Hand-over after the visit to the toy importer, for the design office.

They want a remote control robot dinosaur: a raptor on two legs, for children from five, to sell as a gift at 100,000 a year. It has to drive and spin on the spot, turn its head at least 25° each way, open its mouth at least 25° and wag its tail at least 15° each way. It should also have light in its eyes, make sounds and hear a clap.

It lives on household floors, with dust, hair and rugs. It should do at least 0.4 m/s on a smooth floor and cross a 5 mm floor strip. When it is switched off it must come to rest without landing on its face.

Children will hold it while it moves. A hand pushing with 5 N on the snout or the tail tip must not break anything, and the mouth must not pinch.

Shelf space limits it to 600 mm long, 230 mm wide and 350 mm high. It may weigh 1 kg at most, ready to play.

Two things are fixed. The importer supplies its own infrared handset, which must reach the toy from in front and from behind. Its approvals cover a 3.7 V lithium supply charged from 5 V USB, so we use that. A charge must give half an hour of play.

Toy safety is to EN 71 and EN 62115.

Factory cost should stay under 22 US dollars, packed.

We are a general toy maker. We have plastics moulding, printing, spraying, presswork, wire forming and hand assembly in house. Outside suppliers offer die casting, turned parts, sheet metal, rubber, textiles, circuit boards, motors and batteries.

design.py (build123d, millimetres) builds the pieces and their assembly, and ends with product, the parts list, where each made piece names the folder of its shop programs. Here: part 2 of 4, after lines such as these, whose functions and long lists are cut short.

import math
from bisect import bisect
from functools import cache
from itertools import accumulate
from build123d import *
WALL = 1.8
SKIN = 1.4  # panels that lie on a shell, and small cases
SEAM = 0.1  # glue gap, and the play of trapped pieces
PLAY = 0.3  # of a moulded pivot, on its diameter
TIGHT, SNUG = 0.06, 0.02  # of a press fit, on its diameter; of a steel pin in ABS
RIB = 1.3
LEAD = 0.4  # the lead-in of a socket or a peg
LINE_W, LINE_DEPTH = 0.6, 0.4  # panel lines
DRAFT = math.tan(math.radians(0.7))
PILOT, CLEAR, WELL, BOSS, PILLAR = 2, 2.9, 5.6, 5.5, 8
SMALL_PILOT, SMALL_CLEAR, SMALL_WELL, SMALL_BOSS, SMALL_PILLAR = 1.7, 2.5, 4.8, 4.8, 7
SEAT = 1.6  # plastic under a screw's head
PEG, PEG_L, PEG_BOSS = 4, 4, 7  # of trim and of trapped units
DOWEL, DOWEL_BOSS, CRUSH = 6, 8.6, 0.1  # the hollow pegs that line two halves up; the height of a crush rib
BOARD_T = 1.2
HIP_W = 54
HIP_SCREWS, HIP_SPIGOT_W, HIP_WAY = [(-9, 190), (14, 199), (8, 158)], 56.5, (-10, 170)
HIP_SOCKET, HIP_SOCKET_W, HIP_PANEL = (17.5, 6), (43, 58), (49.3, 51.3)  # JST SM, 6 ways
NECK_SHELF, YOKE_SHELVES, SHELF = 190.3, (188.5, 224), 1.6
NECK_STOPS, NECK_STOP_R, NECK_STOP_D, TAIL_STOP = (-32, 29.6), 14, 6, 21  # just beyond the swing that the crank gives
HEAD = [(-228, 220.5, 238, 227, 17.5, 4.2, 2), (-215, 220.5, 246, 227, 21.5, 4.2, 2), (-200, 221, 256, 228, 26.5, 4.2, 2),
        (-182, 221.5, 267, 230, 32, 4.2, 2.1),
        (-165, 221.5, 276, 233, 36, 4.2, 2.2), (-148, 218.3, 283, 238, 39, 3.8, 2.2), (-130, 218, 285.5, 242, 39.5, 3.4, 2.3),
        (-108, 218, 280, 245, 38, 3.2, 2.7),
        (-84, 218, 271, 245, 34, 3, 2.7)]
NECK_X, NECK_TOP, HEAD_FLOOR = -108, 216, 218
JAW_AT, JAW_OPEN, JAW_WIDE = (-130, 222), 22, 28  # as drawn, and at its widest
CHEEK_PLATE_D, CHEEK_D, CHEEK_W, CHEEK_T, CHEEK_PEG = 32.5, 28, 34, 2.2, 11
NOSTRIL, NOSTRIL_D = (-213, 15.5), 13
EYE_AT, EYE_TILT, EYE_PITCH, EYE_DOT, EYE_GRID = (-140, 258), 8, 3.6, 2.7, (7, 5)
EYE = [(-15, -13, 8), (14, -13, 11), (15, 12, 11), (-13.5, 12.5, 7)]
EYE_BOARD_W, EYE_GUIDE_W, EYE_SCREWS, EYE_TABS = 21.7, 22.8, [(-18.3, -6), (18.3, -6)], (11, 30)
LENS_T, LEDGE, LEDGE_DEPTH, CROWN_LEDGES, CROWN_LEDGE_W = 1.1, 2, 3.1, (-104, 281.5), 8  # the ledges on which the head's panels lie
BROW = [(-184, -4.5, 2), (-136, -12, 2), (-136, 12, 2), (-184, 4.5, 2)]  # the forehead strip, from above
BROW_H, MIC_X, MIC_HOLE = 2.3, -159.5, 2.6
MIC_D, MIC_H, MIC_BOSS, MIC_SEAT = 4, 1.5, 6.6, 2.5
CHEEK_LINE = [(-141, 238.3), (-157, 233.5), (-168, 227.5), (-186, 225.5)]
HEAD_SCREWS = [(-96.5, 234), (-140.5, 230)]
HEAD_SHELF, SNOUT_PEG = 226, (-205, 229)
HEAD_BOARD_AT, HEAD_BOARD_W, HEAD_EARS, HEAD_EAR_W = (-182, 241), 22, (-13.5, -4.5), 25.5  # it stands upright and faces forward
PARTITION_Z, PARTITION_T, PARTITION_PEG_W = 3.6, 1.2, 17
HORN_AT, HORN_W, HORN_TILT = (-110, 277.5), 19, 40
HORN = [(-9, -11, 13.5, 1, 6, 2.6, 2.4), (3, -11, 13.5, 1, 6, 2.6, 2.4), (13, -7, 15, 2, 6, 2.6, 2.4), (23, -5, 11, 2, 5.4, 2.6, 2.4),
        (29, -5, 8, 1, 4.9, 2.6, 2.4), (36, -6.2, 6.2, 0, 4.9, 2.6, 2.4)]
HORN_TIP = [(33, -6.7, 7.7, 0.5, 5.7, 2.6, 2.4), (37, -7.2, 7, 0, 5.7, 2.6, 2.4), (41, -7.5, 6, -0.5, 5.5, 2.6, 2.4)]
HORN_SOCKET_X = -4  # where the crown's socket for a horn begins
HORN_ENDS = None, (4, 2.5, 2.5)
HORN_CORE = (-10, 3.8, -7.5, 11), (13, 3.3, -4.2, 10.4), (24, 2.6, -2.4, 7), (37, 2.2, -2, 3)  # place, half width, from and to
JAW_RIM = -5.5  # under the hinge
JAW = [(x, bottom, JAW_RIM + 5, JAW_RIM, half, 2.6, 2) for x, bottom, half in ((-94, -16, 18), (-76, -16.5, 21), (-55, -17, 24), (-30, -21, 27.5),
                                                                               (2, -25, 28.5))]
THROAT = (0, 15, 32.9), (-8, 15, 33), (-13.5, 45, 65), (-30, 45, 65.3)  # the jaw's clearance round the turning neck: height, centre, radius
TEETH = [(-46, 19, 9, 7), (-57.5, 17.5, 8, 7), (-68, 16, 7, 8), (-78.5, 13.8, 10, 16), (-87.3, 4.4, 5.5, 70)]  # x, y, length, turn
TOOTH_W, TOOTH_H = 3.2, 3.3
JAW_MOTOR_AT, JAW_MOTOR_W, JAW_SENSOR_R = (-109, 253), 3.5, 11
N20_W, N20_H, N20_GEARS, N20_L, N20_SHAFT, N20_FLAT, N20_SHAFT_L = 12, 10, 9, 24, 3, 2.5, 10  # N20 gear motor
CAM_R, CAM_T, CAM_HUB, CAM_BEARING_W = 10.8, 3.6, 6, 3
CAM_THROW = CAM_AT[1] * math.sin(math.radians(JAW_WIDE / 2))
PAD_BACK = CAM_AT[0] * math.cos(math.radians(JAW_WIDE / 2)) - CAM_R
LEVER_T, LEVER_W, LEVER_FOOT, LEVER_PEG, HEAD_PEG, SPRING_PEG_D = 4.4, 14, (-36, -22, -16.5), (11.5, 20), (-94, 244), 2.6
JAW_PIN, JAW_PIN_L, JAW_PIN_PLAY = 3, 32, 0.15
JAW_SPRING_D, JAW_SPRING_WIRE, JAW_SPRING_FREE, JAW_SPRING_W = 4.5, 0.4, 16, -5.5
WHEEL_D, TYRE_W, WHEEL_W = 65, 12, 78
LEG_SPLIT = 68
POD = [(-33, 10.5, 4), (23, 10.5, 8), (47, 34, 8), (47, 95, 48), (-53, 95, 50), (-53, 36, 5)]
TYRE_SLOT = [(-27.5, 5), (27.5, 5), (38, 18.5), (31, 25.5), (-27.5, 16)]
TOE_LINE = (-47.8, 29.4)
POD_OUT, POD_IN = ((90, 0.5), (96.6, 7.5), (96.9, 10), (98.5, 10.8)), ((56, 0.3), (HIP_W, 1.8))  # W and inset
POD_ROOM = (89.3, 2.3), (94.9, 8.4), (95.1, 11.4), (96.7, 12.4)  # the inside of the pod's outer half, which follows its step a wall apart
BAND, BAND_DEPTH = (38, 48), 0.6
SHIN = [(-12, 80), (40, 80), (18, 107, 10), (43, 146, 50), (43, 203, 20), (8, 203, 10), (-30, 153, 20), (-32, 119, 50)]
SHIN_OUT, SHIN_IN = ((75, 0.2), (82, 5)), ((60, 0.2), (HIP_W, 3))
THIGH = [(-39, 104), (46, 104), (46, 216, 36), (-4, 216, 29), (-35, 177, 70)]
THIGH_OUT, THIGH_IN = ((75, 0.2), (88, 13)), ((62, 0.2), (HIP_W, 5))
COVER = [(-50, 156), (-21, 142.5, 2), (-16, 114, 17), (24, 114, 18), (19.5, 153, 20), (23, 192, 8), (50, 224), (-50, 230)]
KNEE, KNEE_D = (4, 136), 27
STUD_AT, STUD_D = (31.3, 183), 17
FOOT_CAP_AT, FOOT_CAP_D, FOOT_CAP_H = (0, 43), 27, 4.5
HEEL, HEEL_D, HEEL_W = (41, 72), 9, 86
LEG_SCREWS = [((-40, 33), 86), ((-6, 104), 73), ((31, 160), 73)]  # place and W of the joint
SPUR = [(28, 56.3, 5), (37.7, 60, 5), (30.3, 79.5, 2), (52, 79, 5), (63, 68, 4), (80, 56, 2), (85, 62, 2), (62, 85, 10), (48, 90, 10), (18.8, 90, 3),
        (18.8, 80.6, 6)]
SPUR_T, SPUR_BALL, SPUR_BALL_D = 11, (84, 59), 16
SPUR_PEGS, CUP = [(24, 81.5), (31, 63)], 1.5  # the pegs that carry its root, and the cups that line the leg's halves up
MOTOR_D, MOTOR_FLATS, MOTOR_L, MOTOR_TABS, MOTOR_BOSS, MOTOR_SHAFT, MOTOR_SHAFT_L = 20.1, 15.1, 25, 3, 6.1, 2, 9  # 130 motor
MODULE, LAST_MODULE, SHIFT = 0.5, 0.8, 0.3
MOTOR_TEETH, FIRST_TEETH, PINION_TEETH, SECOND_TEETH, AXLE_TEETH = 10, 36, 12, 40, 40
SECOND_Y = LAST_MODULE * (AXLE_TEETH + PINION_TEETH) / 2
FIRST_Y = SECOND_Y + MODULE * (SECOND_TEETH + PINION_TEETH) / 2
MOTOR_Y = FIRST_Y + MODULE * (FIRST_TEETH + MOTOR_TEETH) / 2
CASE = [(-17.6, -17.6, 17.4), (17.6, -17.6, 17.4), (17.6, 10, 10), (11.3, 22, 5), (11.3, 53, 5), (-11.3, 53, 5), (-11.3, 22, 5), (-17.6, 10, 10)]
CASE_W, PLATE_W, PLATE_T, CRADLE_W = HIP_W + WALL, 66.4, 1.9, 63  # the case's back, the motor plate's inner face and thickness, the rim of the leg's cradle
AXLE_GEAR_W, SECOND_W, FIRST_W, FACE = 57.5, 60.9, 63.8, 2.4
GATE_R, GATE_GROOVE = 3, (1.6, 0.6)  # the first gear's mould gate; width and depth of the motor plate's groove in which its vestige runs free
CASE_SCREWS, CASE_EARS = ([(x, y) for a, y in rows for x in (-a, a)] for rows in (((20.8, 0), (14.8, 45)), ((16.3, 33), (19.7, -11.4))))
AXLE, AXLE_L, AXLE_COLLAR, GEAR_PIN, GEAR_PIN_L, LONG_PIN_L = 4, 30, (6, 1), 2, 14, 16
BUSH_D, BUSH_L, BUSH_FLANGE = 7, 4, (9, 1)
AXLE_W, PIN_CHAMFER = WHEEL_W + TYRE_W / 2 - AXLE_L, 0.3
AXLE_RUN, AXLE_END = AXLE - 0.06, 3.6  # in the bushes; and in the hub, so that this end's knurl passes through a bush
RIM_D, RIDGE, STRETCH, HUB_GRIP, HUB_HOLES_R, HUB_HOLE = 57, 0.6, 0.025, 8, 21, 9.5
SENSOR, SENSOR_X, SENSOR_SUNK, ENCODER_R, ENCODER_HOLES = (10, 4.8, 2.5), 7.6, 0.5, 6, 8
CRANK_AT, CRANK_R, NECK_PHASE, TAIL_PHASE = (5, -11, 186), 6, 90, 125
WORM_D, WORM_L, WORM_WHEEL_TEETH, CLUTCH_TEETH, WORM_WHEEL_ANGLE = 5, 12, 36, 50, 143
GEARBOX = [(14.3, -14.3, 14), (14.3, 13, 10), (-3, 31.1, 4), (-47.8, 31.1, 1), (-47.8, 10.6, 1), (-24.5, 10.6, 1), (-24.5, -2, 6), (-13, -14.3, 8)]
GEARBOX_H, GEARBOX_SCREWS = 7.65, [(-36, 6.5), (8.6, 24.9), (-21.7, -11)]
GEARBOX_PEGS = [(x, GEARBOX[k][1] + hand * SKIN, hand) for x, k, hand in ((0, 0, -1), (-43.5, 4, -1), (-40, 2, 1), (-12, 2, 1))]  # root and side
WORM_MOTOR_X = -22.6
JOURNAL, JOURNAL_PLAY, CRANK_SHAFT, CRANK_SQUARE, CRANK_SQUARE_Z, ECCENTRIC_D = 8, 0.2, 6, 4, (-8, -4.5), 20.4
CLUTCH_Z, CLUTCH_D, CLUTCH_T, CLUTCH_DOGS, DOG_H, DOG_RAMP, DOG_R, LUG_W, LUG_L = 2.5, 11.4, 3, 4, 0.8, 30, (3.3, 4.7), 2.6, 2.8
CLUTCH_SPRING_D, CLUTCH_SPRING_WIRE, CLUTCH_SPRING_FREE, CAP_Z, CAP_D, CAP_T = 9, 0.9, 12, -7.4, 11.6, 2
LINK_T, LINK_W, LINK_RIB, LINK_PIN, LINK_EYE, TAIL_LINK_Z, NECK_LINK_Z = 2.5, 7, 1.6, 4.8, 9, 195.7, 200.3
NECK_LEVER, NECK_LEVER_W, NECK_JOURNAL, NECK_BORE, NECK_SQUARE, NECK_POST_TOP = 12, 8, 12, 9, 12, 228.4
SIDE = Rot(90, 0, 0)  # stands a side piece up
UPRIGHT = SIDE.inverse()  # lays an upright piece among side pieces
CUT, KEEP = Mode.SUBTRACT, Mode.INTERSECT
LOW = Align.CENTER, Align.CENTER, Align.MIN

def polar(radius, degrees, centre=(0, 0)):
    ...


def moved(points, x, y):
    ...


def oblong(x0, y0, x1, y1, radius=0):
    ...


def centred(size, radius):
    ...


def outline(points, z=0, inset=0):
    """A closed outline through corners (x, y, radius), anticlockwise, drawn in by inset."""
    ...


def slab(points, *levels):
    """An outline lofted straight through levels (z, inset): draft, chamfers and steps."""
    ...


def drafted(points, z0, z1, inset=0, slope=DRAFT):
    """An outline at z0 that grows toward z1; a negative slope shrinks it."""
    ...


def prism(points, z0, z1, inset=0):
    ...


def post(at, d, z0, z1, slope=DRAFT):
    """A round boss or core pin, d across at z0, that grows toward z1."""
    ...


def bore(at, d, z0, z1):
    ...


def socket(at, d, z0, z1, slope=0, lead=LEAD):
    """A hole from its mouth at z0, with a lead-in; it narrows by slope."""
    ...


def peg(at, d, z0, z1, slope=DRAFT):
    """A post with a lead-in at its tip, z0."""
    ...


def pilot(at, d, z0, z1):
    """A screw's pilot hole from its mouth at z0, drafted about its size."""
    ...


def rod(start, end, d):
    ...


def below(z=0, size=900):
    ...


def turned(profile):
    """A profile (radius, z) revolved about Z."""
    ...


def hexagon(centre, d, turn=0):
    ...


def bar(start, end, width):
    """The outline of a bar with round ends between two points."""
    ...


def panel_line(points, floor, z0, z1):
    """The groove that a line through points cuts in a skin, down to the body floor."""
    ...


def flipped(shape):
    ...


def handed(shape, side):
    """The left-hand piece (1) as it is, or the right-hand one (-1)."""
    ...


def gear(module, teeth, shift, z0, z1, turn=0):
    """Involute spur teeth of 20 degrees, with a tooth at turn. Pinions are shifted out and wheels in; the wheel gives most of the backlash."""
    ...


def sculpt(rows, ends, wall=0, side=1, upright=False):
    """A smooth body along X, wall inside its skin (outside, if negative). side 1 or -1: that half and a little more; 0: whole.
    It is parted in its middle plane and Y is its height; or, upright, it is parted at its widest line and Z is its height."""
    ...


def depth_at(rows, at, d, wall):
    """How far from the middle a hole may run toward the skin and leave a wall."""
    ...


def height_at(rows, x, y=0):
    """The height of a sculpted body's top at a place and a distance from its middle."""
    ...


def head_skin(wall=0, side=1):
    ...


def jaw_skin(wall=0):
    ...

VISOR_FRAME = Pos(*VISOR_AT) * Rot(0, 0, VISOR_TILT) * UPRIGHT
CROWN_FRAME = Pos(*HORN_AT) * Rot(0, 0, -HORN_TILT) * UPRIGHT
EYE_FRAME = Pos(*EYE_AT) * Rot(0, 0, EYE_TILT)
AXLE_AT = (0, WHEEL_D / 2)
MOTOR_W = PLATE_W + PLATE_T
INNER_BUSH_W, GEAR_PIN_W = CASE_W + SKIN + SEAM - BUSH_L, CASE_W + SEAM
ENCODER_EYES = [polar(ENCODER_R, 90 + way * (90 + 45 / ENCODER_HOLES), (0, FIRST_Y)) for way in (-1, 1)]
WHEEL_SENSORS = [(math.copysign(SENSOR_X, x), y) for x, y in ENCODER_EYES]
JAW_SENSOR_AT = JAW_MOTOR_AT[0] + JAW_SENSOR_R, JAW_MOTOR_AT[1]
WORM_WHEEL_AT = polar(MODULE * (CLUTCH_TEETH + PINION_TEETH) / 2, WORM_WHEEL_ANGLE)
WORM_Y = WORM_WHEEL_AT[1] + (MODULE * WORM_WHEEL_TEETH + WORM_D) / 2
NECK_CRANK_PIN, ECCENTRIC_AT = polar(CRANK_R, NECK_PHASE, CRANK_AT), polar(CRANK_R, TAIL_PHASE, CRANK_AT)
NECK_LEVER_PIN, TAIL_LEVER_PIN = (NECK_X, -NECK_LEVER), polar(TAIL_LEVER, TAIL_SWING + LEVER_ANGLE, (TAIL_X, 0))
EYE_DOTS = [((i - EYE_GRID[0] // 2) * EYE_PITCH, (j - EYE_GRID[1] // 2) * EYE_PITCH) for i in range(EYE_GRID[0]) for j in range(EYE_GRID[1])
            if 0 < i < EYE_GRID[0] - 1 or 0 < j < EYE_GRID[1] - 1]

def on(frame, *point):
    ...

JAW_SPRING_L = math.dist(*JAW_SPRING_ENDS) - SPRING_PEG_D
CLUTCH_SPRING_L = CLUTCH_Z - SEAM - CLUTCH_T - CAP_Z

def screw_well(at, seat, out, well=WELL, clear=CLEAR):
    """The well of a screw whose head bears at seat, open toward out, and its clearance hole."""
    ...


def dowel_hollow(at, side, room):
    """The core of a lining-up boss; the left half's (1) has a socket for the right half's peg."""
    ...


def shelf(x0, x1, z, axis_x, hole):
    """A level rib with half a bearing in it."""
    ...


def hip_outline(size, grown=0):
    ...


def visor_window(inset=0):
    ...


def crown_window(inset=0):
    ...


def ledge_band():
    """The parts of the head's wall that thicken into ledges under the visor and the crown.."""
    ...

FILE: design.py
def eye_window(inset=0):
    return EYE_FRAME * drafted(EYE, 22, 45, inset)


def both_sides(window):
    half = window.cut(below())
    return half.fuse(flipped(half))


def neck_square(z0, z1, play=0):
    """The neck post's square end, standing on its corners."""
    return prism([(*polar((NECK_SQUARE + play) / math.sqrt(2), a), 1) for a in range(0, 360, 90)], z0, z1)


def head_notches():
    lever = drafted(oblong(JAW_AT[0] + LEVER_FOOT[0] - 1.5, HEAD_FLOOR - 3, JAW_AT[0] + 8, HEAD_FLOOR + 7), LEVER_W / 2 + 0.3, -1)
    x, y = mic_place()
    microphone = VISOR_FRAME * prism(bar((x - MIC_BOSS, y), (x, y), MIC_BOSS + 3 * SEAM), -8, 10)
    return [lever, microphone, Pos(NECK_X, 0) * UPRIGHT * neck_square(HEAD_FLOOR - 2, HEAD_FLOOR + 4, SEAM)]


def cheek_recess():
    return post(JAW_AT, CHEEK_PLATE_D + 1.5, CHEEK_W, 50)


def head_pillars(d):
    return [(post(at, d, 0, 40) & head_skin(WALL / 2)).cut(Pos(0, 0, -1) * cheek_recess()) for at in HEAD_SCREWS]


def board_pocket():
    """The boss on each side of the snout, and the slot in it that takes an ear of the head board.."""
    (x, z), (low, high) = HEAD_BOARD_AT, HEAD_EARS
    slot, mouth = oblong(x, z + low, x + BOARD_T, z + high), HEAD_BOARD_W + SEAM
    return drafted(slot, mouth, 40, -RIB - 0.2), slab(slot, (mouth, -0.5), (mouth + LEAD, -0.15), (HEAD_EAR_W + 1.5, -0.08))


@cache
def head_blank():
    eye_bosses = [on(EYE_FRAME, *at)[:2] for at in EYE_SCREWS]
    cheek_peg, (boss, slot) = (JAW_AT[0], JAW_AT[1] + CHEEK_PEG), board_pocket()
    with BuildPart() as room:
        add(head_skin(WALL))
        add([band.cut(head_skin(LEDGE_DEPTH)) for band in ledge_band()], mode=CUT)
        add([post(JAW_AT, CHEEK_PLATE_D + 1.5 + 2 * WALL, CHEEK_W - WALL, 50), post(JAW_AT, JAW_PIN + 4, LEVER_W / 2 + 0.3, 50),
             *(post(at, SMALL_BOSS, EYE_BOARD_W, 50) for at in eye_bosses)], mode=CUT)
        add([post(SNOUT_PEG, DOWEL_BOSS, -0.5, 40), boss], mode=CUT)
        add(shelf(NECK_X - 10, NECK_X + 10, HEAD_SHELF, NECK_X, Pos(NECK_X, 0) * UPRIGHT * neck_square(HEAD_SHELF - 2, HEAD_SHELF + 4, SEAM)), mode=CUT)
    with BuildPart() as half:
        add(head_skin())
        add([below(), cheek_recess(), panel_line(CHEEK_LINE, head_skin(LINE_DEPTH), 15, 45)], mode=CUT)
        add(room.part, mode=CUT)
        add([visor_window(LEDGE), crown_window(LEDGE)], mode=CUT)
        add([window.cut(head_skin(WALL + SEAM)) for window in (visor_window(), crown_window())], mode=CUT)
        add([eye_window(), slot, *head_notches(), crown_window() & drafted(oblong(-150, 270, -120, 300), CROWN_LEDGE_W, 45)], mode=CUT)
        add([socket(JAW_AT, JAW_PIN + 2 * JAW_PIN_PLAY, LEVER_W / 2 + 0.3, JAW_PIN_L / 2 + 0.3, DRAFT * 0.75), post(JAW_AT, JAW_PIN, JAW_PIN_L / 2 + WALL, 50),
             bore(cheek_peg, PEG + SEAM, CHEEK_W - WALL - 0.5, 50), *(pilot(at, SMALL_PILOT, EYE_BOARD_W, EYE_BOARD_W + 8) for at in eye_bosses)], mode=CUT)
    return half.part


def make_head_left():
    x, z = JAW_MOTOR_AT
    pocket, inside = oblong(x - N20_W / 2, z - N20_H / 2, x + N20_W / 2, z + N20_H / 2, 0.4), head_skin(WALL / 2)
    sensor = moved(centred(SENSOR[1::-1], 0), *JAW_SENSOR_AT)
    with BuildPart() as cradle:  # of the jaw motor and the cam's sensor
        add([drafted(pocket, JAW_MOTOR_W, 45, -RIB - 0.3), drafted(sensor, JAW_MOTOR_W + 1, 45, -RIB)])
        add([drafted(sensor, JAW_MOTOR_W + SENSOR[2], 0, -0.05), drafted(sensor, 46, 0, 1.1)], mode=CUT)
        add([drafted(pocket, JAW_MOTOR_W + N20_L, 0, -0.02), drafted(oblong(x - 5, z - 3, x + 5, z + 3, 1), 46, 0)], mode=CUT)
        add(drafted(oblong(x - 2, z - 10, x + 2, z - 1), 46, 0), mode=CUT)  # the leads' way
    with BuildPart() as half:
        add(head_blank())
        add([cradle.part & inside, *head_pillars(BOSS)])
        add([*(pilot(at, PILOT, 0, 20) for at in HEAD_SCREWS), *dowel_hollow(SNOUT_PEG, 1, head_skin(WALL + 0.2))], mode=CUT)
    return half.part


def make_head_right():
    inside = head_skin(WALL / 2)
    with BuildPart() as half:
        add(head_blank())
        add([*head_pillars(PILLAR), peg(SNOUT_PEG, DOWEL, -PEG_L, 0)])
        # The bearing of the cam's hub; the lever's arm passes its mouth as the jaw shuts
        add((post(JAW_MOTOR_AT, CAM_HUB + 3, CAM_BEARING_W, 45) & inside).cut(socket(JAW_MOTOR_AT, CAM_HUB + PLAY, CAM_BEARING_W, 45, DRAFT)))
        add([post(HEAD_PEG, SPRING_PEG_D + 2, -JAW_SPRING_W + JAW_SPRING_D / 2, 40) & inside, post(HEAD_PEG, SPRING_PEG_D - 0.06, 3, 9)])
        add([tool for at in HEAD_SCREWS for tool in screw_well(at, SEAT, 50)] + dowel_hollow(SNOUT_PEG, -1, head_skin(WALL + 0.2)), mode=CUT)
    return handed(half.part, -1)


def nostril(hand):
    """A raised ring on the snout, and the dimple in it."""
    x, y = NOSTRIL
    slope = lambda dx, dy: height_at(HEAD, x + dx / 2, y + dy / 2) - height_at(HEAD, x - dx / 2, y - dy / 2)
    at = Plane((x, height_at(HEAD, x, y), hand * y), z_dir=(-slope(1, 0), 1, -hand * slope(0, 1))).location
    r = NOSTRIL_D / 2
    return at * turned([(0, -3), (r + 0.6, -3), (r + 0.6, -2), (r - 1.2, 0.2), (0, 0.2)]), at * turned([(0, -0.7), (r - 4.5, -0.6), (r - 1.3, 0.6), (0, 0.6)])


def make_visor():
    """Black to the eye, and clear to infrared."""
    own = VISOR_FRAME.inverse()
    rings, dimples = zip(nostril(1), nostril(-1))
    with BuildPart() as visor:
        add([own * head_skin(0, 0), *(own * ring for ring in rings)])
        add(own * both_sides(visor_window(SEAM)), mode=KEEP)
        add([own * head_skin(WALL, 0), *(own * dimple for dimple in dimples)], mode=CUT)
        add(bore(mic_place(), MIC_BOSS + 3 * SEAM, -8, 10), mode=CUT)
    return visor.part


def make_partition():
    """A level shelf from the head board to the visor: the infrared lamps look ahead under it, and the receivers over it.."""
    x, z = HEAD_BOARD_AT[0], HEAD_BOARD_AT[1] + PARTITION_Z + PARTITION_T / 2
    with BuildPart() as wall:
        plan = (Pos(0, 0, -z) * SIDE * head_skin(WALL + 2 * SEAM, 0)) & Face(outline(oblong(HEAD[0][0] - 5, -40, x, 40)))
        add(Solid.extrude(plan.face(), (0, 0, -PARTITION_T)))
        add([prism(bar((x - 2, y), (x + BOARD_T + 0.5, y), 2), -PARTITION_T, 0) for y in (-PARTITION_PEG_W, PARTITION_PEG_W)])
    return wall.part


def mic_place():
    return on(VISOR_FRAME.inverse(), MIC_X, height_at(HEAD, MIC_X), 0)[:2]


def mic_seat():
    """The height of the microphone's face, seen from the visor."""
    return on(VISOR_FRAME.inverse(), MIC_X, height_at(HEAD, MIC_X), 0)[2] - MIC_SEAT


def make_brow():
    """The raised strip that covers the seam of the forehead. The boss that locates it seats the microphone behind its hole."""
    own = VISOR_FRAME.inverse()
    edge = [(on(own, x, height_at(HEAD, x), 0)[0], y, r) for x, y, r in BROW]
    with BuildPart() as brow:
        add(own * head_skin(-BROW_H, 0))
        add(slab(edge, (-8, -1.6), (9, 1.6)), mode=KEEP)
        add(own * head_skin(-SEAM, 0), mode=CUT)
        add(peg(mic_place(), MIC_BOSS, mic_seat() - MIC_H - 0.5, mic_seat() + MIC_SEAT + 1.2))
        add([bore(mic_place(), MIC_HOLE, -8, 10), socket(mic_place(), MIC_D + SEAM, mic_seat() - MIC_H - 0.5, mic_seat(), lead=0.3)], mode=CUT)
    return brow.part


def horn_frame(hand):
    """A horn, seen from the crown."""
    return Plane((0, hand * HORN_W, 0), x_dir=(0, 0, 1), z_dir=(0, -1, 0)).location


def horn_root(start, end, grown):
    """The section of a horn's root, grown, and widening toward the horn's tip."""
    _, bottom, top, level, half, *full = HORN[0]
    return sculpt([(x, bottom - g, top + g, level, half + g, *full) for x in (start, (start + end) / 2, end) for g in [grown + (x - HORN[0][0]) * DRAFT]],
                  (None, None), 0, 0)


def make_crown():
    own, floor = CROWN_FRAME.inverse(), HORN[0][0]
    rear = drafted(oblong(HORN_SOCKET_X, -40, 40, 40), floor - 3, 16)
    with BuildPart() as crown:
        add(own * head_skin(0, 0))
        add(own * both_sides(crown_window(SEAM)), mode=KEEP)
        add(own * head_skin(WALL, 0), mode=CUT)
        add([horn_frame(hand) * horn_root(floor - RIB, 14, RIB) & rear & own * head_skin(WALL / 2, 0) for hand in (1, -1)])  # the horns' sockets
        add([horn_frame(hand) * horn_root(floor - SEAM, 14, SEAM / 2) for hand in (1, -1)], mode=CUT)
    return crown.part


def horn_core():
    return Solid.make_loft([Rot(0, 90, 0) * outline(oblong(-wide, y0, wide, y1, wide - 0.2), x) for x, wide, y0, y1 in HORN_CORE], ruled=True)


def make_horn():
    with BuildPart() as horn:
        add([sculpt(HORN, (None, None), 0, 0), sculpt(HORN_TIP, HORN_ENDS, 0, 0)])
        boss = Pos(7, 1.5) * turned([(0, 3), (6.3, 3), (4.5, 6.4), (0, 6.7)])
        add([boss, flipped(boss)])
        add(horn_core(), mode=CUT)
    return horn.part


@cache
def eye_blank():
    own = EYE_FRAME.inverse()
    with BuildPart() as mask:
        add(own * head_skin(LENS_T + SEAM))
        add(drafted(EYE, 45, 22, 0.25), mode=KEEP)
        add(own * head_skin(WALL + SEAM) & drafted(centred(EYE_TABS, 2), 45, 18, 0.3))  # the tabs that stop it behind the head's wall
        add(own * head_skin(LEDGE_DEPTH), mode=CUT)
        add([bore(at, EYE_DOT + SEAM, 20, 50) for at in EYE_DOTS], mode=CUT)
    return mask.part


def make_eye_left():
    """The black eye mask."""
    return handed(eye_blank(), 1)


def make_eye_right():
    return handed(eye_blank(), -1)


@cache
def lens_blank():
    own = EYE_FRAME.inverse()
    with BuildPart() as lens:
        add(own * head_skin())
        add(drafted(EYE, 22, 45, SEAM), mode=KEEP)
        add(own * head_skin(LENS_T), mode=CUT)
    return lens.part


def make_eye_lens_left():
    """Smoked, so that only the dots that are lit show."""
    return handed(lens_blank(), 1)


def make_eye_lens_right():
    return handed(lens_blank(), -1)


@cache
def guide_blank():
    x, y = (EYE_PITCH * (n - 1) / 2 + EYE_DOT / 2 + 0.4 for n in EYE_GRID)
    with BuildPart() as guide:
        add(prism(oblong(-x, -y, x, y, 5), EYE_GUIDE_W, EYE_GUIDE_W + 1.1))
        add([post(at, EYE_DOT - 0.25, depth_at(HEAD, on(EYE_FRAME, *at)[:2], EYE_DOT - LENS_T, LENS_T + 0.6), EYE_GUIDE_W + 0.5) for at in EYE_DOTS])
    return guide.part


def make_eye_guide_left():
    """A light pipe for each lamp of the eye."""
    return handed(guide_blank(), 1)


def make_eye_guide_right():
    return handed(guide_blank(), -1)


def make_cheek_plate():
    with BuildPart() as plate:
        Cylinder(CHEEK_PLATE_D / 2, CHEEK_T, align=LOW)
        fillet(plate.edges().sort_by(Axis.Z)[-1], 0.8)
        add(post((0, CHEEK_PEG), PEG - 0.1, -2.5, 0.5))
        Hole((PEG + SEAM) / 2)
    return plate.part


# ================================================================ jaw
def throat(inset=0):
    return Solid.make_loft([Wire([Edge.make_circle(radius + inset, Plane((x, 0, z)))]) for z, x, radius in THROAT], ruled=True)


def lever_seat():
    return oblong(LEVER_FOOT[0], -LEVER_W / 2, LEVER_FOOT[1], LEVER_W / 2)


def make_jaw():
    (x0, x1, sole), top = LEVER_FOOT, JAW_RIM - WALL
    with BuildPart() as seat:  # the lever's socket, tied to the walls and the floor by ribs
        add(drafted(lever_seat(), top, -30, -RIB - 0.2))
        add([drafted(oblong(x - RIB / 2 + 0.2, -35, x + RIB / 2 - 0.2, 35), top - 0.3, -30) for x in (x0 - 0.85, x1 + 0.85)])
        add(drafted(oblong(JAW[1][0] + 6, -0.45, x0 - 0.5, 0.45), top - 0.3, -30))
        add(slab(lever_seat(), (top, -0.55), (top - LEAD, -0.2), (-31, 0.08)), mode=CUT)
        add(drafted(oblong(x0 - 0.5, -0.6, x1 + 0.5, 0.6), sole - SEAM, -30))
    with BuildPart() as jaw:
        add(jaw_skin())
        add(below(JAW_RIM), mode=KEEP)
        add([jaw_skin(WALL).cut(seat.part), throat()], mode=CUT)
    return jaw.part


def teeth(z0, z1, inset=0, slope=-0.08):
    return [Pos(x, hand * y) * Rot(0, 0, hand * turn) * drafted(oblong(-long / 2, -TOOTH_W / 2, long / 2, TOOTH_W / 2, 0.8), z0, z1, inset, slope)
            for x, y, long, turn in TEETH for hand in (1, -1)]


def jaw_layer(top, thick, wall):
    return jaw_skin(wall) & prism(oblong(-100, -40, 0, 40), top - thick, top)


def make_tongue():
    """The floor of the mouth."""
    with BuildPart() as floor:
        add(jaw_layer(JAW_RIM - 0.2, SKIN, WALL + SEAM))
        add([throat(0.5), prism(lever_seat(), -10, 0, -0.3), *teeth(JAW_RIM - 3, JAW_RIM, -SEAM, 0.001)], mode=CUT)
    return floor.part


def make_teeth():
    top = JAW_RIM - 0.2 - SKIN - SEAM
    with BuildPart() as strip:
        add(jaw_layer(top, 1.2, WALL + 0.4))
        add([prism([(-83.5, -6, 3), (-72, -12, 5), (-30, -17), (-30, 17), (-72, 12, 5), (-83.5, 6, 3)], -12, 0), prism(oblong(-39, -40, 5, 40), -12, 0)],
            mode=CUT)
        add(teeth(top - 0.2, JAW_RIM + TOOTH_H))
    return strip.part


def make_jaw_lever():
    """A wide, ribbed beam carries the jaw on the hinge pin."""
    lean = -JAW_WIDE / 2
    pad = lambda along, thick=0: polar(along, lean + 90, polar(PAD_BACK - thick, lean))
    x0, x1, sole = LEVER_FOOT
    beam = [(x0, sole, 2.2), (x1, sole, 2.2), (x1, -5.4, 1), (3.8, -5, 3), (9.5, 4, 5), (12, 12, 2.2), (1, 12, 2.2), (-5, 3.6, 3),
            (x1 - 3, 2.6, 10), (x0, -2, 3)]
    arm = [(*pad(9, 2), 1), (*pad(18), 2), (*pad(42), 1), (*pad(42, 5), 1), (*pad(23, 9), 5), (*pad(10, 10), 1)]
    boss = bar((1, -1), (-1, 1), JAW_PIN + 4.2)
    both_ways = lambda edge, wide: slab(edge, (-wide / 2, wide / 2 * DRAFT), (0, 0), (wide / 2, wide / 2 * DRAFT))
    with BuildPart() as lever:
        add([both_ways(beam, LEVER_W), both_ways(arm, LEVER_T)])
        add([drafted(beam, way * SKIN, way * LEVER_W, WALL + 0.2).cut(drafted(boss, way * LEVER_W, 0)) for way in (1, -1)], mode=CUT)
        add(peg(LEVER_PEG, SPRING_PEG_D - 0.06, JAW_SPRING_W - 3, 0))
        add([post((0, 0), JAW_PIN - 2 * SNUG, 0, way * LEVER_W, 0.75 * DRAFT) for way in (1, -1)], mode=CUT)  # tight in its middle
    return lever.part


def make_jaw_pin():
    # Knurled in the middle, where the lever is pressed on; the knurl is drawn plain
    with BuildPart() as pin:
        Cylinder(JAW_PIN / 2, JAW_PIN_L, align=LOW)
        chamfer(pin.edges().filter_by(GeomType.CIRCLE), PIN_CHAMFER)
    return pin.part


def d_shaft(z0, z1, inset=0):
    return bore((0, 0), N20_SHAFT - inset, z0, z1).cut(prism(oblong(-3, N20_FLAT - N20_SHAFT / 2 - inset / 2, 3, 3), z0 - 1, z1 + 1))


def make_jaw_cam():
    """An eccentric that turns right round, a bite a turn."""
    face, end = -CAM_T / 2, N20_SHAFT_L - JAW_MOTOR_W
    with BuildPart() as cam:
        with Locations((CAM_THROW, 0)):
            Cylinder(CAM_R, CAM_T)
        add(post((CAM_THROW, 0), 2 * (CAM_R - WALL), 0, CAM_T), mode=CUT)
        add(peg((0, 0), CAM_HUB - 0.1, end + 1.2, face + 0.5))
        add([d_shaft(face, end, TIGHT), turned([(0, face), (N20_SHAFT / 2 + 0.3, face), (N20_SHAFT / 2 - 0.7, face + 1), (0, face + 1)])], mode=CUT)
    return cam.part


def coil(outer, wire, length):
    with BuildPart() as spring:
        Cylinder(outer / 2, length, align=LOW)
        Cylinder(outer / 2 - wire, length, align=LOW, mode=CUT)
    return spring.part


def make_jaw_spring():
    return coil(JAW_SPRING_D, JAW_SPRING_WIRE, JAW_SPRING_L)


# ================================================================ legs
def tub(points, levels, wall=0):
    """A leg's half from its parting face through levels; with wall, the room in it."""
    way = math.copysign(1, levels[-1][0] - LEG_SPLIT)
    rest = [(w - way * wall * (1 if (w, inset) == levels[-1] else 0.4), inset + wall * (0.5 if (w, inset) == levels[-1] else 1)) for w, inset in levels]
    return slab(points, (LEG_SPLIT - way * wall, wall - 0.02 * wall), *rest)


def cover_edge(way, inset=0):
    return slab(COVER, (LEG_SPLIT - 3 * way, inset - 3 * DRAFT), (LEG_SPLIT + 24 * way, inset + 24 * DRAFT))

def band(levels):
    """The recess round the pod, and round its cap."""
    way = math.copysign(1, levels[-1][0] - LEG_SPLIT)
    with BuildPart() as recess:
        add(drafted(oblong(-60, BAND[0], 60, BAND[1]), LEG_SPLIT - way, LEG_SPLIT + 35 * way, 0.3))
        if way > 0:
            add(drafted(hexagon(FOOT_CAP_AT, FOOT_CAP_D + 7), 95, 100))
        add(slab(POD, (LEG_SPLIT - 2 * way, BAND_DEPTH), *((w - way * BAND_DEPTH * (1 if k else 0.4), inset + BAND_DEPTH * (0.5 if k else 1))
                                                           for k, (w, inset) in enumerate(levels))), mode=CUT)
    return recess.part


def toe_line(way):
    """The groove across the pod's toe."""
    return drafted(hexagon(TOE_LINE, 1.8, 8), LEG_SPLIT - way, LEG_SPLIT + 30 * way)


def leg_notches():
    """The openings of the outer half: for the thigh cover, the tyre and the spur."""
    tyre = drafted(TYRE_SLOT, WHEEL_W + TYRE_W / 2 + 1.5, LEG_SPLIT - 1)
    return [cover_edge(1, -SEAM), tyre, drafted(SPUR, LEG_SPLIT + SPUR_T + 3 * SEAM, LEG_SPLIT - 1, -2 * SEAM)]


def leg_rooms(way, wall):
    if way > 0:
        return [slab(POD, (LEG_SPLIT - wall, wall - 0.02 * wall), *POD_ROOM), tub(SHIN, SHIN_OUT, wall)]
    return [tub(POD, POD_IN, wall), tub(SHIN, SHIN_IN, wall), tub(THIGH, THIGH_IN, wall) & cover_edge(-1, wall)]


@cache
def leg_outer_blank():
    spur_top = LEG_SPLIT + SPUR_T + 3 * SEAM
    with BuildPart() as room:
        add(leg_rooms(1, WALL))
        add([post(HEEL, HEEL_D - 2, LEG_SPLIT - 3, 100), *(peg(at, BOSS, w, 100) for at, w in LEG_SCREWS)], mode=CUT)
        add([post(at, DOWEL_BOSS, spur_top, 100).cut(socket(at, DOWEL, spur_top, 100, DRAFT)) for at in SPUR_PEGS], mode=CUT)
        add(post((0, AXLE_AT[1] + MOTOR_Y), PEG, MOTOR_W + MOTOR_L + MOTOR_TABS / 2 + 2 * SEAM, 100), mode=CUT)  # keeps the motor in its seat
    with BuildPart() as leg:
        add([tub(POD, POD_OUT), tub(SHIN, SHIN_OUT), post(HEEL, HEEL_D, HEEL_W, LEG_SPLIT)])
        add([band(POD_OUT), toe_line(1)], mode=CUT)
        add(room.part, mode=CUT)
        add(leg_notches(), mode=CUT)
        add([pilot(HEEL, PILOT, LEG_SPLIT, HEEL_W - WALL), *(pilot(at, PILOT, w, w + 7.3) for at, w in LEG_SCREWS)], mode=CUT)
        add([bore(FOOT_CAP_AT, PEG + SEAM, 90, 100), bore(STUD_AT, PEG + SEAM, 78, 90)], mode=CUT)
    return leg.part


def drive_cradle():
    """The rib that holds a gear case all round, and takes the wheel's load into the leg.."""
    around = lambda grown, slope: [drafted(CASE, CRADLE_W, CASE_W - 0.5, -SKIN - grown, slope),
                                   *(post(at, SMALL_BOSS + 0.6 + 2 * grown, CRADLE_W, CASE_W - 0.5, slope) for at in CASE_SCREWS)]
    with BuildPart() as cradle:
        add(around(RIB, DRAFT))
        add([*around(SEAM / 2, -DRAFT), slab(CASE, (CRADLE_W, -SKIN - 0.5), (CRADLE_W - 0.8, -SKIN + 0.3))], mode=CUT)
    return Pos(*AXLE_AT) * cradle.part


@cache
def leg_inner_blank():
    hub, ears, floor, peg_end = hexagon((0, 38), 30), moved(CASE_EARS, *AXLE_AT), HIP_W + WALL, LEG_SPLIT + SPUR_T + PEG_L
    with BuildPart() as leg:
        add([tub(POD, POD_IN), tub(SHIN, SHIN_IN), tub(THIGH, THIGH_IN) & cover_edge(-1)])
        add([band(POD_IN), toe_line(-1)], mode=CUT)
        add(slab(hub, (HIP_W + 1, -0.5), (HIP_W - 2.6, 1.5)))
        add([*leg_rooms(-1, WALL), slab(hub, (floor + 0.5, 0.8), (floor - 2.6, 2.4))], mode=CUT)
        add([post(HEEL, HEEL_D + 2 * DRAFT * (HEEL_W - LEG_SPLIT), LEG_SPLIT, HIP_W + 0.2, -DRAFT),
             *(post(at, PILLAR, w + CUP, floor - 0.5) for at, w in LEG_SCREWS)])
        add([post(KNEE, BOSS, LEG_SPLIT + 2, floor - 0.5), *(post(at, PILLAR, HIP_SPIGOT_W + SEAM + SEAT, floor - 0.5) for at in HIP_SCREWS)])
        add([shape for at in SPUR_PEGS for shape in (post(at, PILLAR, LEG_SPLIT, floor - 0.5), peg(at, DOWEL - 0.2, peg_end, LEG_SPLIT))])
        add([drive_cradle(), *(post(at, BOSS, PLATE_W, floor - 0.5) for at in ears)])
        add([tool for at, w in [(HEEL, LEG_SPLIT), *LEG_SCREWS] for tool in screw_well(at, w - SEAT, 50)], mode=CUT)
        add([socket(at, BOSS + 2 * SEAM, w + CUP, w, lead=0.3) for at, w in LEG_SCREWS] + [post(at, DOWEL - 2.6, peg_end, floor, -DRAFT) for at in SPUR_PEGS],
            mode=CUT)
        add([pilot(KNEE, PILOT, LEG_SPLIT + 2, floor), *(pilot(at, PILOT, PLATE_W, floor) for at in ears)], mode=CUT)
        add([prism(hip_outline(HIP_SOCKET, 1), 50, 60), *(bore(at, CLEAR, 50, 60) for at in HIP_SCREWS),
             *(socket(at, BOSS + 2 * SEAM, HIP_W, HIP_SPIGOT_W + SEAM) for at in HIP_SCREWS)], mode=CUT)
    return leg.part


@cache
def thigh_cover_blank():
    with BuildPart() as room:
        add(tub(THIGH, THIGH_OUT, WALL))
        add(cover_edge(1, WALL), mode=KEEP)
        add(post(KNEE, PILLAR, LEG_SPLIT + 2, 100), mode=CUT)
    with BuildPart() as cover:
        add(tub(THIGH, THIGH_OUT))
        add(cover_edge(1), mode=KEEP)
        add(room.part, mode=CUT)
        add(screw_well(KNEE, LEG_SPLIT + 2 + SEAT, 100), mode=CUT)
    return cover.part


def make_leg_outer_left():
    return handed(leg_outer_blank(), 1)


def make_leg_outer_right():
    return handed(leg_outer_blank(), -1)


def make_leg_inner_left():
    return handed(leg_inner_blank(), 1)


def make_leg_inner_right():
    return handed(leg_inner_blank(), -1)


def make_thigh_cover_left():
    return handed(thigh_cover_blank(), 1)


def make_thigh_cover_right():
    return handed(thigh_cover_blank(), -1)


@cache
def spur_blank():
    half, r = SPUR_T / 2, SPUR_BALL_D / 2
    with BuildPart() as room:
        add([slab(SPUR, (-1, SKIN), (half - 2.2, SKIN + 0.1), (half - SKIN, SKIN + 0.9)),
             Pos(*SPUR_BALL) * turned([(0, -1), (r - SKIN, -1), (r - SKIN - 0.2, half - 2), (r - 3.2, half - 0.4), (0, half)])])
        add([post(at, DOWEL + 3.4, -2, 10) for at in SPUR_PEGS], mode=CUT)
    with BuildPart() as spur:
        add([slab(SPUR, (0, 0), (half - 1.5, 0.1), (half, 1.5)),
             Pos(*SPUR_BALL) * turned([(0, 0), (r, 0), (r - 0.2, half - 1.4), (r - 1, half + 0.1), (r - 2.6, half + 1), (0, half + SKIN)])])
        add([room.part, *(post(at, DOWEL + 0.2, 0, 10) for at in SPUR_PEGS)], mode=CUT)
    return spur.part


def make_spur_left():
    return handed(spur_blank(), 1)


def make_spur_right():
    return handed(spur_blank(), -1)


# ================================================================ wheel drive; Z is W
def motor_outline(z0, z1, grown=0, slope=0):
    """The 130 motor's can, round with two flats."""
    return post((0, 0), MOTOR_D + 2 * grown, z0, z1, slope) & drafted(oblong(-15, -MOTOR_FLATS / 2, 15, MOTOR_FLATS / 2), z0, z1, -grown, slope or 1e-4)


def bush_seat(z0, z1):
    """A bush's bore from its mouth at z0, with six ribs that the bush crushes behind a lead-in."""
    ribbed = bore((0, 0), BUSH_D + SNUG, z0, z1).cut(*(bore(at, 1.2, 2 * z0 - z1, 2 * z1 - z0) for at in hexagon((0, 0), BUSH_D + 1.2 - 2 * CRUSH)))
    return ribbed.fuse(socket((0, 0), BUSH_D - 0.4, z0, z1, lead=0.6))


def make_gear_case():
    """It goes over the gears last, led by the plate's lip."""
    floor, post_top = CASE_W + SKIN, SECOND_W - 0.6
    with BuildPart() as case:
        add([drafted(CASE, PLATE_W, CASE_W, -SKIN, -DRAFT), *(post(at, SMALL_BOSS + 0.6, PLATE_W, CASE_W, -DRAFT) for at in CASE_SCREWS)])
        add(drafted(CASE, PLATE_W, floor, 0, -DRAFT), mode=CUT)
        add([post((0, 0), BUSH_D + 2.6, INNER_BUSH_W + BUSH_FLANGE[1], floor), post((0, FIRST_Y), 4.4, post_top, floor)])
        add([bush_seat(INNER_BUSH_W + BUSH_FLANGE[1], floor), *(socket((0, y), GEAR_PIN + 0.05, w, 50, lead=0.3)
                                                                for y, w in ((SECOND_Y, floor), (FIRST_Y, post_top))),
             *(pilot(at, SMALL_PILOT, PLATE_W, floor) for at in CASE_SCREWS)], mode=CUT)
    return case.part


def make_motor_plate():
    """The gears' pins are pressed down to the floors of its blind holes, and the bush up to its flange."""
    pin_end, flange, post_top = GEAR_PIN_W + GEAR_PIN_L, PLATE_W + BUSH_L - BUSH_FLANGE[1], SECOND_W + FACE + 0.2
    with BuildPart() as plate:
        add([prism(CASE, PLATE_W, MOTOR_W, -SKIN), *(bore(at, SMALL_BOSS + 0.6, PLATE_W, MOTOR_W) for at in CASE_SCREWS),
             *(prism(bar(*ears, 7), PLATE_W, MOTOR_W) for ears in (CASE_EARS[:2], CASE_EARS[2:]))])
        add(slab(CASE, (PLATE_W, SEAM), (PLATE_W - 1.1, SEAM + 0.02), (PLATE_W - 1.5, 0.5)).cut(drafted(CASE, PLATE_W, PLATE_W - 2, 1.15)))
        add([Pos(0, MOTOR_Y) * motor_outline(MOTOR_W + 8, MOTOR_W, 1.1, 2 * DRAFT), post((0, 0), BUSH_D + 2.6, flange, PLATE_W),
             post((0, SECOND_Y), 4.4, post_top, PLATE_W), *(post((0, y), 4.4, pin_end + 1.2, MOTOR_W) for y in (SECOND_Y, FIRST_Y))])
        add([Pos(0, MOTOR_Y) * motor_outline(MOTOR_W, MOTOR_W + 2.5, -TIGHT / 2), Pos(0, MOTOR_Y) * motor_outline(MOTOR_W + 2.5, MOTOR_W + 9, 0.02, 2 * DRAFT)],
            mode=CUT)
        add([socket((0, MOTOR_Y), MOTOR_BOSS + SEAM, MOTOR_W, 60), bush_seat(flange, PLATE_W), *(bore(at, 3, 60, 70) for at in ENCODER_EYES)], mode=CUT)
        add([prism(moved(centred(SENSOR, 0), *at), MOTOR_W - SENSOR_SUNK, MOTOR_W, -SEAM) for at in WHEEL_SENSORS], mode=CUT)
        add([socket((0, y), GEAR_PIN - SNUG, w, pin_end, lead=0.3) for y, w in ((SECOND_Y, post_top), (FIRST_Y, PLATE_W))], mode=CUT)
        with BuildSketch(Plane.XY.offset(PLATE_W)):
            with Locations((0, FIRST_Y)):
                Circle(GATE_R + GATE_GROOVE[0] / 2)
                Circle(GATE_R - GATE_GROOVE[0] / 2, mode=CUT)
        extrude(amount=GATE_GROOVE[1], mode=CUT)
        add([bore(at, SMALL_CLEAR, 60, 70) for at in CASE_SCREWS] + [bore(at, CLEAR, 60, 70) for at in CASE_EARS], mode=CUT)
    return plate.part


def make_motor_pinion():
    """The shaft's end stops on the floor of its bore."""
    top, foot, end = PLATE_W - 0.4, FIRST_W - 1.8, MOTOR_W - MOTOR_SHAFT_L
    with BuildPart() as pinion:
        add([gear(MODULE, MOTOR_TEETH, SHIFT, foot, top), post((0, 0), MOTOR_SHAFT + 1.8, end - 1.1, foot)])
        add(socket((0, 0), MOTOR_SHAFT - TIGHT, top, end, lead=0.3), mode=CUT)
    return pinion.part


def make_first_gear():
    """Its holes are the encoder's disc."""
    with BuildPart() as cluster:
        add([gear(MODULE, FIRST_TEETH, -SHIFT, FIRST_W, FIRST_W + FACE), gear(MODULE, PINION_TEETH, SHIFT, SECOND_W - 0.4, FIRST_W, 180 / PINION_TEETH)])
        add(socket((0, 0), GEAR_PIN + 0.12, FIRST_W + FACE, CASE_W, lead=0.3), mode=CUT)
        with Locations((0, 0, PLATE_W)):
            with PolarLocations(ENCODER_R, ENCODER_HOLES):
                Hole(1.1)
    return cluster.part


def make_second_gear():
    with BuildPart() as cluster:
        add([gear(MODULE, SECOND_TEETH, -SHIFT, SECOND_W, SECOND_W + FACE), gear(LAST_MODULE, PINION_TEETH, SHIFT, AXLE_GEAR_W - 0.1, SECOND_W,
                                                                                 180 / PINION_TEETH)])
        add(socket((0, 0), GEAR_PIN + 0.12, SECOND_W + FACE, CASE_W, lead=0.3), mode=CUT)
    return cluster.part


def make_axle_gear():
    """It is pressed up to the axle's collar."""
    collar = PLATE_W - 0.2 - AXLE_COLLAR[1]
    with BuildPart() as wheel:
        add([gear(LAST_MODULE, AXLE_TEETH, -SHIFT, AXLE_GEAR_W, SECOND_W - 0.4), post((0, 0), AXLE + 4, collar, AXLE_GEAR_W + 1)])
        add(socket((0, 0), AXLE_RUN - TIGHT, collar, CASE_W), mode=CUT)
        with Locations((0, 0, PLATE_W)):
            with PolarLocations(9, 6):
                Hole(3)
    return wheel.part


def axle_profile():
    run, end, step = AXLE_RUN / 2, AXLE_END / 2, AXLE_L - HUB_GRIP - 0.5
    rim, top = AXLE_COLLAR[0] / 2, PLATE_W - 0.2 - AXLE_W
    return [(0, 0), (run - PIN_CHAMFER, 0), (run, PIN_CHAMFER), (run, top - AXLE_COLLAR[1]), (rim, top - AXLE_COLLAR[1]), (rim, top), (run, top),
            (run, step - 0.3), (end, step), (end, AXLE_L - PIN_CHAMFER), (end - PIN_CHAMFER, AXLE_L), (0, AXLE_L)]


def make_axle():
    # Knurled under the gear and the hub; the knurls, which stand proud, are drawn plain
    with BuildPart() as axle:
        with BuildSketch(Plane.XZ):
            Polygon(*axle_profile(), align=None)
        revolve(axis=Axis.Z)
    return axle.part


def rim_profile():
    r, half = RIM_D / 2, TYRE_W / 2
    return [(r - 0.1, -half), (r, -1.5), (r + RIDGE, 0), (r, 1.5), (r - 0.1, half)]


def make_wheel_hub():
    """The axle's end stops on the floor of its bore, and a side knock goes from its nose into the bush.
    The drive's lower screws are driven through its holes."""
    r, half, web, nose = RIM_D / 2 - WALL, TYRE_W / 2, 0.8, PLATE_W + BUSH_L + 0.2 - WHEEL_W
    with BuildPart() as hub:
        with BuildSketch(Plane.XZ):
            Polygon(*rim_profile(), (r + 0.1, half), (r, web), (4.1, web), (3.9, half + SKIN), (0, half + SKIN), (0, nose), (3.9, nose), (4.1, -web), (r, -web),
                    (r + 0.1, -half), align=None)
        revolve(axis=Axis.Z)
        add([socket((0, 0), AXLE + 0.4, nose, half - HUB_GRIP - 0.4, DRAFT),
             socket((0, 0), AXLE_END - 2 * SNUG, half - HUB_GRIP - 0.4, half, lead=0.3)], mode=CUT)
        with PolarLocations(HUB_HOLES_R, 6, 30):
            Hole(HUB_HOLE / 2)
    return hub.part


def make_tyre():
    r, half, inside = WHEEL_D / 2, TYRE_W / 2, RIM_D / 2 * (1 - STRETCH)
    with BuildPart() as tyre:
        with BuildSketch(Plane.XZ):
            with BuildLine():
                Polyline((r - 1.2, -half), (inside + 0.1, -half), (inside, 0), (inside + 0.1, half), (r - 1.2, half))
                ThreePointArc((r - 1.2, half), (r, 0), (r - 1.2, -half))
            make_face()
        revolve(axis=Axis.Z)
    return tyre.part


# ================================================================ neck and tail drive
def gearbox_half():
    """What the gearbox's two halves share: the tub, its half pegs and the motor's seat, open toward -Z."""
    top, back = GEARBOX_H + SKIN, GEARBOX[3][0]
    with BuildPart() as half:
        add(drafted(GEARBOX, 0, top, -SKIN, -DRAFT))
        add([UPRIGHT * peg((x, 0), PEG, y + hand * PEG_L, y - hand, 0) for x, y, hand in GEARBOX_PEGS])
        add([drafted(GEARBOX, 0, GEARBOX_H, 0, -DRAFT), below()], mode=CUT)
        add(drafted(oblong(WORM_MOTOR_X + 0.15, WORM_Y - 4.8, WORM_MOTOR_X + 0.15 + RIB, GEARBOX[2][1] + 0.5), 0, GEARBOX_H + 0.5))
        add([rod((WORM_MOTOR_X - 1, WORM_Y, 0), (WORM_MOTOR_X + 3, WORM_Y, 0), MOTOR_BOSS + SEAM),
             drafted(oblong(back - 3, WORM_Y - 8, back + 1, WORM_Y + 8), 3.3, -1)], mode=CUT)
    return half.part


def make_gearbox_case():
    top = GEARBOX_H + SKIN
    with BuildPart() as case:
        add(flipped(gearbox_half()))
        add([post(WORM_WHEEL_AT, 5, -FACE / 2 - 0.2, -GEARBOX_H - 0.5), *(post(at, BOSS + 0.4, 0, -top, -DRAFT) for at in GEARBOX_SCREWS)])
        add([socket((0, 0), CAP_D + JOURNAL_PLAY, -GEARBOX_H, -12, lead=0.3),
             socket(WORM_WHEEL_AT, GEAR_PIN - SNUG, -FACE / 2 - 0.2, -LONG_PIN_L / 2, lead=0.3),
             *(pilot(at, PILOT, 0, -12) for at in GEARBOX_SCREWS)], mode=CUT)
    return case.part


def make_gearbox_lid():
    with BuildPart() as lid:
        add(gearbox_half())
        add([bore((0, 0), JOURNAL + 3.5, CLUTCH_Z + CLUTCH_T + 0.2, GEARBOX_H + 0.5), bore(WORM_WHEEL_AT, 5, CLUTCH_Z + CLUTCH_T + 0.7, GEARBOX_H + 0.5),
             *(bore(at, BOSS + 0.9, 0, SEAT) for at in GEARBOX_SCREWS)])
        add([bore((0, 0), JOURNAL + JOURNAL_PLAY, 0, 12), socket(WORM_WHEEL_AT, GEAR_PIN + 0.05, CLUTCH_Z + CLUTCH_T + 0.7, LONG_PIN_L / 2 + SEAM),
             *(bore(at, CLEAR, 0, 3) for at in GEARBOX_SCREWS)], mode=CUT)
    return lid.part


def make_worm_wheel():
    with BuildPart() as cluster:
        add([gear(MODULE, WORM_WHEEL_TEETH, 0, -FACE / 2, FACE / 2), gear(MODULE, PINION_TEETH, SHIFT, FACE / 2, CLUTCH_Z + CLUTCH_T + 0.5,
                                                                          WORM_WHEEL_ANGLE - 180)])
        Hole(GEAR_PIN / 2 + 0.06)
    return cluster.part


def dogs(start, end, grown=0):
    """The clutch's face teeth, whose ramps ride up when the head is held."""
    high = DOG_H + grown
    foot = 0.3 + high / math.tan(math.radians(DOG_RAMP))
    section = (-foot, CLUTCH_Z), (-0.3, CLUTCH_Z - high), (0.3, CLUTCH_Z - high), (foot, CLUTCH_Z)
    tooth = Solid.extrude(Face(Wire.make_polygon([(start, y, z) for y, z in section])),
                          (end - start, 0, 0))
    return [Rot(0, 0, 360 * k / CLUTCH_DOGS) * tooth for k in range(CLUTCH_DOGS)]


def lugs(z0, z1, grown=0):
    """Between the dogs, at the clutch's rim."""
    lug = prism(oblong(CLUTCH_SPRING_D / 2 + SEAM, -LUG_W / 2, CAP_D, LUG_W / 2), z0, z1, -grown)
    return [Rot(0, 0, 360 * (k + 0.5) / CLUTCH_DOGS) * lug for k in range(CLUTCH_DOGS)]


def make_clutch_gear():
    with BuildPart() as wheel:
        add([gear(MODULE, CLUTCH_TEETH, -SHIFT, CLUTCH_Z, CLUTCH_Z + CLUTCH_T, WORM_WHEEL_ANGLE + 180 / CLUTCH_TEETH), *dogs(*DOG_R)])
        add(bore((0, 0), CRANK_SHAFT + SEAM, 0, 10), mode=CUT)
    return wheel.part


def crank_square(z0, z1, grown=0):
    return drafted(centred((CRANK_SQUARE, CRANK_SQUARE), 0.6), z0, z1, -grown)


def make_clutch_plate():
    """Free on the crank: the cap's lugs turn it by notches in its rim, where their friction has little hold on its lift."""
    with BuildPart() as plate:
        add(bore((0, 0), CLUTCH_D, CLUTCH_Z - SEAM - CLUTCH_T, CLUTCH_Z - SEAM))
        add([bore((0, 0), CRANK_SHAFT + 2 * SEAM, -5, 5), *dogs(2, CLUTCH_D, 0.02), *lugs(-5, 5, SEAM / 2)], mode=CUT)
    return plate.part


def make_clutch_spring():
    return coil(CLUTCH_SPRING_D, CLUTCH_SPRING_WIRE, CLUTCH_SPRING_L)


def make_clutch_cap():
    """A cup on the crank's square: it seats the spring, turns the clutch plate and is the crank's lower journal."""
    rim, (end, shoulder) = CLUTCH_Z - SEAM - CLUTCH_T - DOG_H - SEAM, CRANK_SQUARE_Z
    with BuildPart() as cap:
        add(post((0, 0), CAP_D, CAP_Z - CAP_T, rim + LUG_L, -DRAFT * 0.75))
        add(below(rim, 30).fuse(*lugs(rim, rim + LUG_L)), mode=KEEP)
        add(post((0, 0), CLUTCH_SPRING_D + 0.3, CAP_Z, rim + LUG_L, DRAFT * 0.75), mode=CUT)
        add(post((0, 0), CLUTCH_SPRING_D - 2 * CLUTCH_SPRING_WIRE - 0.3, shoulder - SEAM, CAP_Z))
        add([crank_square(end, shoulder, 0.03), bore((0, 0), SMALL_CLEAR, -12, 0)], mode=CUT)
    return cap.part


def make_crank():
    """An eccentric for the tail link and, on it, a pin for the neck link."""
    eccentric, pin = polar(CRANK_R, TAIL_PHASE), polar(CRANK_R, NECK_PHASE)
    low, high = TAIL_LINK_Z - CRANK_AT[2] - 0.3, NECK_LINK_Z - CRANK_AT[2] - 0.2
    flange, shoulder, (end, step) = low + LINK_T + 0.5, CLUTCH_Z + CLUTCH_T, CRANK_SQUARE_Z
    with BuildPart() as crank:
        add([post((0, 0), CRANK_SHAFT, shoulder, step, -DRAFT), crank_square(end, step)])
        add([post((0, 0), JOURNAL, low, shoulder, -DRAFT), bore(eccentric, ECCENTRIC_D, low, flange), bore(eccentric, ECCENTRIC_D + 2.6, flange, high)])
        add(bore(eccentric, ECCENTRIC_D - 3.6, low + WALL, high), mode=CUT)
        add([bore(pin, LINK_PIN + 1.2, low + 1, high), bore(pin, LINK_PIN, high, high + LINK_T + 0.45)])
        add([post((0, 0), 3, shoulder + 1, high), pilot((0, 0), SMALL_PILOT, end, shoulder + 1), pilot(pin, SMALL_PILOT, high + LINK_T + 0.45, low + 1)],
            mode=CUT)
    return crank.part


def link(length, bore_d, eye, rib_h, rib_from, rib_short):
    """A channel, so that it doesn't buckle when a hand pushes against the crank at dead centre."""
    with BuildPart() as bar_:
        with BuildSketch() as plan:
            Circle(eye / 2)
            with Locations((length, 0)):
                Circle(LINK_EYE / 2)
            Rectangle(length, LINK_W, align=(Align.MIN, Align.CENTER))
            fillet([v for v in plan.vertices() if abs(abs(v.Y) - LINK_W / 2) < 0.01], 4)
            Circle((bore_d + PLAY) / 2, mode=CUT)
            with Locations((length, 0)):
                Circle((LINK_PIN + PLAY) / 2, mode=CUT)
        extrude(amount=LINK_T)
        for y in (LINK_W - LINK_RIB) / 2 - SEAM, SEAM - (LINK_W - LINK_RIB) / 2:
            add(drafted(bar((rib_from + LINK_RIB / 2, y), (length - rib_short - LINK_RIB / 2, y), LINK_RIB), LINK_T, LINK_T + rib_h, slope=-DRAFT))
    return bar_.part


def make_neck_link():
    return link(math.dist(NECK_CRANK_PIN, NECK_LEVER_PIN), LINK_PIN, LINK_EYE, 4.5, 5, 5)


def make_tail_link():
    return link(math.dist(ECCENTRIC_AT, TAIL_LEVER_PIN), ECCENTRIC_D, ECCENTRIC_D + 5.6, 3, 14, 9.5)


def neck_cores():
    """The slide that forms the hollow for the head's wires, and the pilot in the lever's pin."""
    pin_top, far = NECK_LINK_Z + LINK_T + 0.25, NECK_POST_TOP + 20
    return post((0, 0), NECK_BORE, NECK_POST_TOP, NECK_SHELF - 4, -DRAFT).fuse(pilot((0, -NECK_LEVER), SMALL_PILOT, pin_top, NECK_LINK_Z - 4.2),
                                                                               bore((0, -NECK_LEVER), SMALL_PILOT + 2, pin_top, far),
                                                                               prism(oblong(-5, -NECK_LEVER - 3, 5, 5), NECK_POST_TOP, far))


def make_neck_post():
    """Its pale lever passes over the centre sensor, and the arm opposite swings between the torso's stops. The head lead's plug passes its bore."""
    r, half, lever = NECK_JOURNAL / 2, NECK_LEVER_W / 2, NECK_LINK_Z - 0.2
    arm = prism([(-half, 0), (-half, -NECK_LEVER - half, half - 0.1), (half, -NECK_LEVER - half, half - 0.1), (half, 0)], lever - 4, lever + 1)
    arm = arm.fuse(prism(bar((0, 0), (0, NECK_STOP_R), NECK_STOP_D), lever - 4, lever + 1))
    draft = SIDE * prism([(-5, lever - 3.8), (0, lever - 3.9), (5, lever - 3.8), (5, lever - 0.1), (0, lever), (-5, lever - 0.1)], -25, 25)
    collar = lambda z0, z1, radius: turned([(0, z0), (r - 1, z0), (radius, z0 + 0.25), (radius, z1 - 0.25), (r - 1, z1), (0, z1)])
    with BuildPart() as neck:
        add([bore((0, 0), NECK_JOURNAL, NECK_SHELF - 1, HEAD_FLOOR - 1), neck_square(HEAD_FLOOR - 1, NECK_POST_TOP)])
        add([collar(NECK_SHELF - 2, NECK_SHELF - 0.15, 8), collar(NECK_SHELF + SHELF + 0.15, NECK_SHELF + SHELF + 2, 8),
             collar(NECK_TOP + 0.2, HEAD_FLOOR - 0.05, 8.8), collar(HEAD_FLOOR + WALL + 0.7, HEAD_FLOOR + WALL + 2.5, 8.8)])
        add([arm & draft, bore((0, -NECK_LEVER), LINK_PIN, lever - 1, NECK_LINK_Z + LINK_T + 0.25)])
        add(neck_cores(), mode=CUT)
    return neck.part
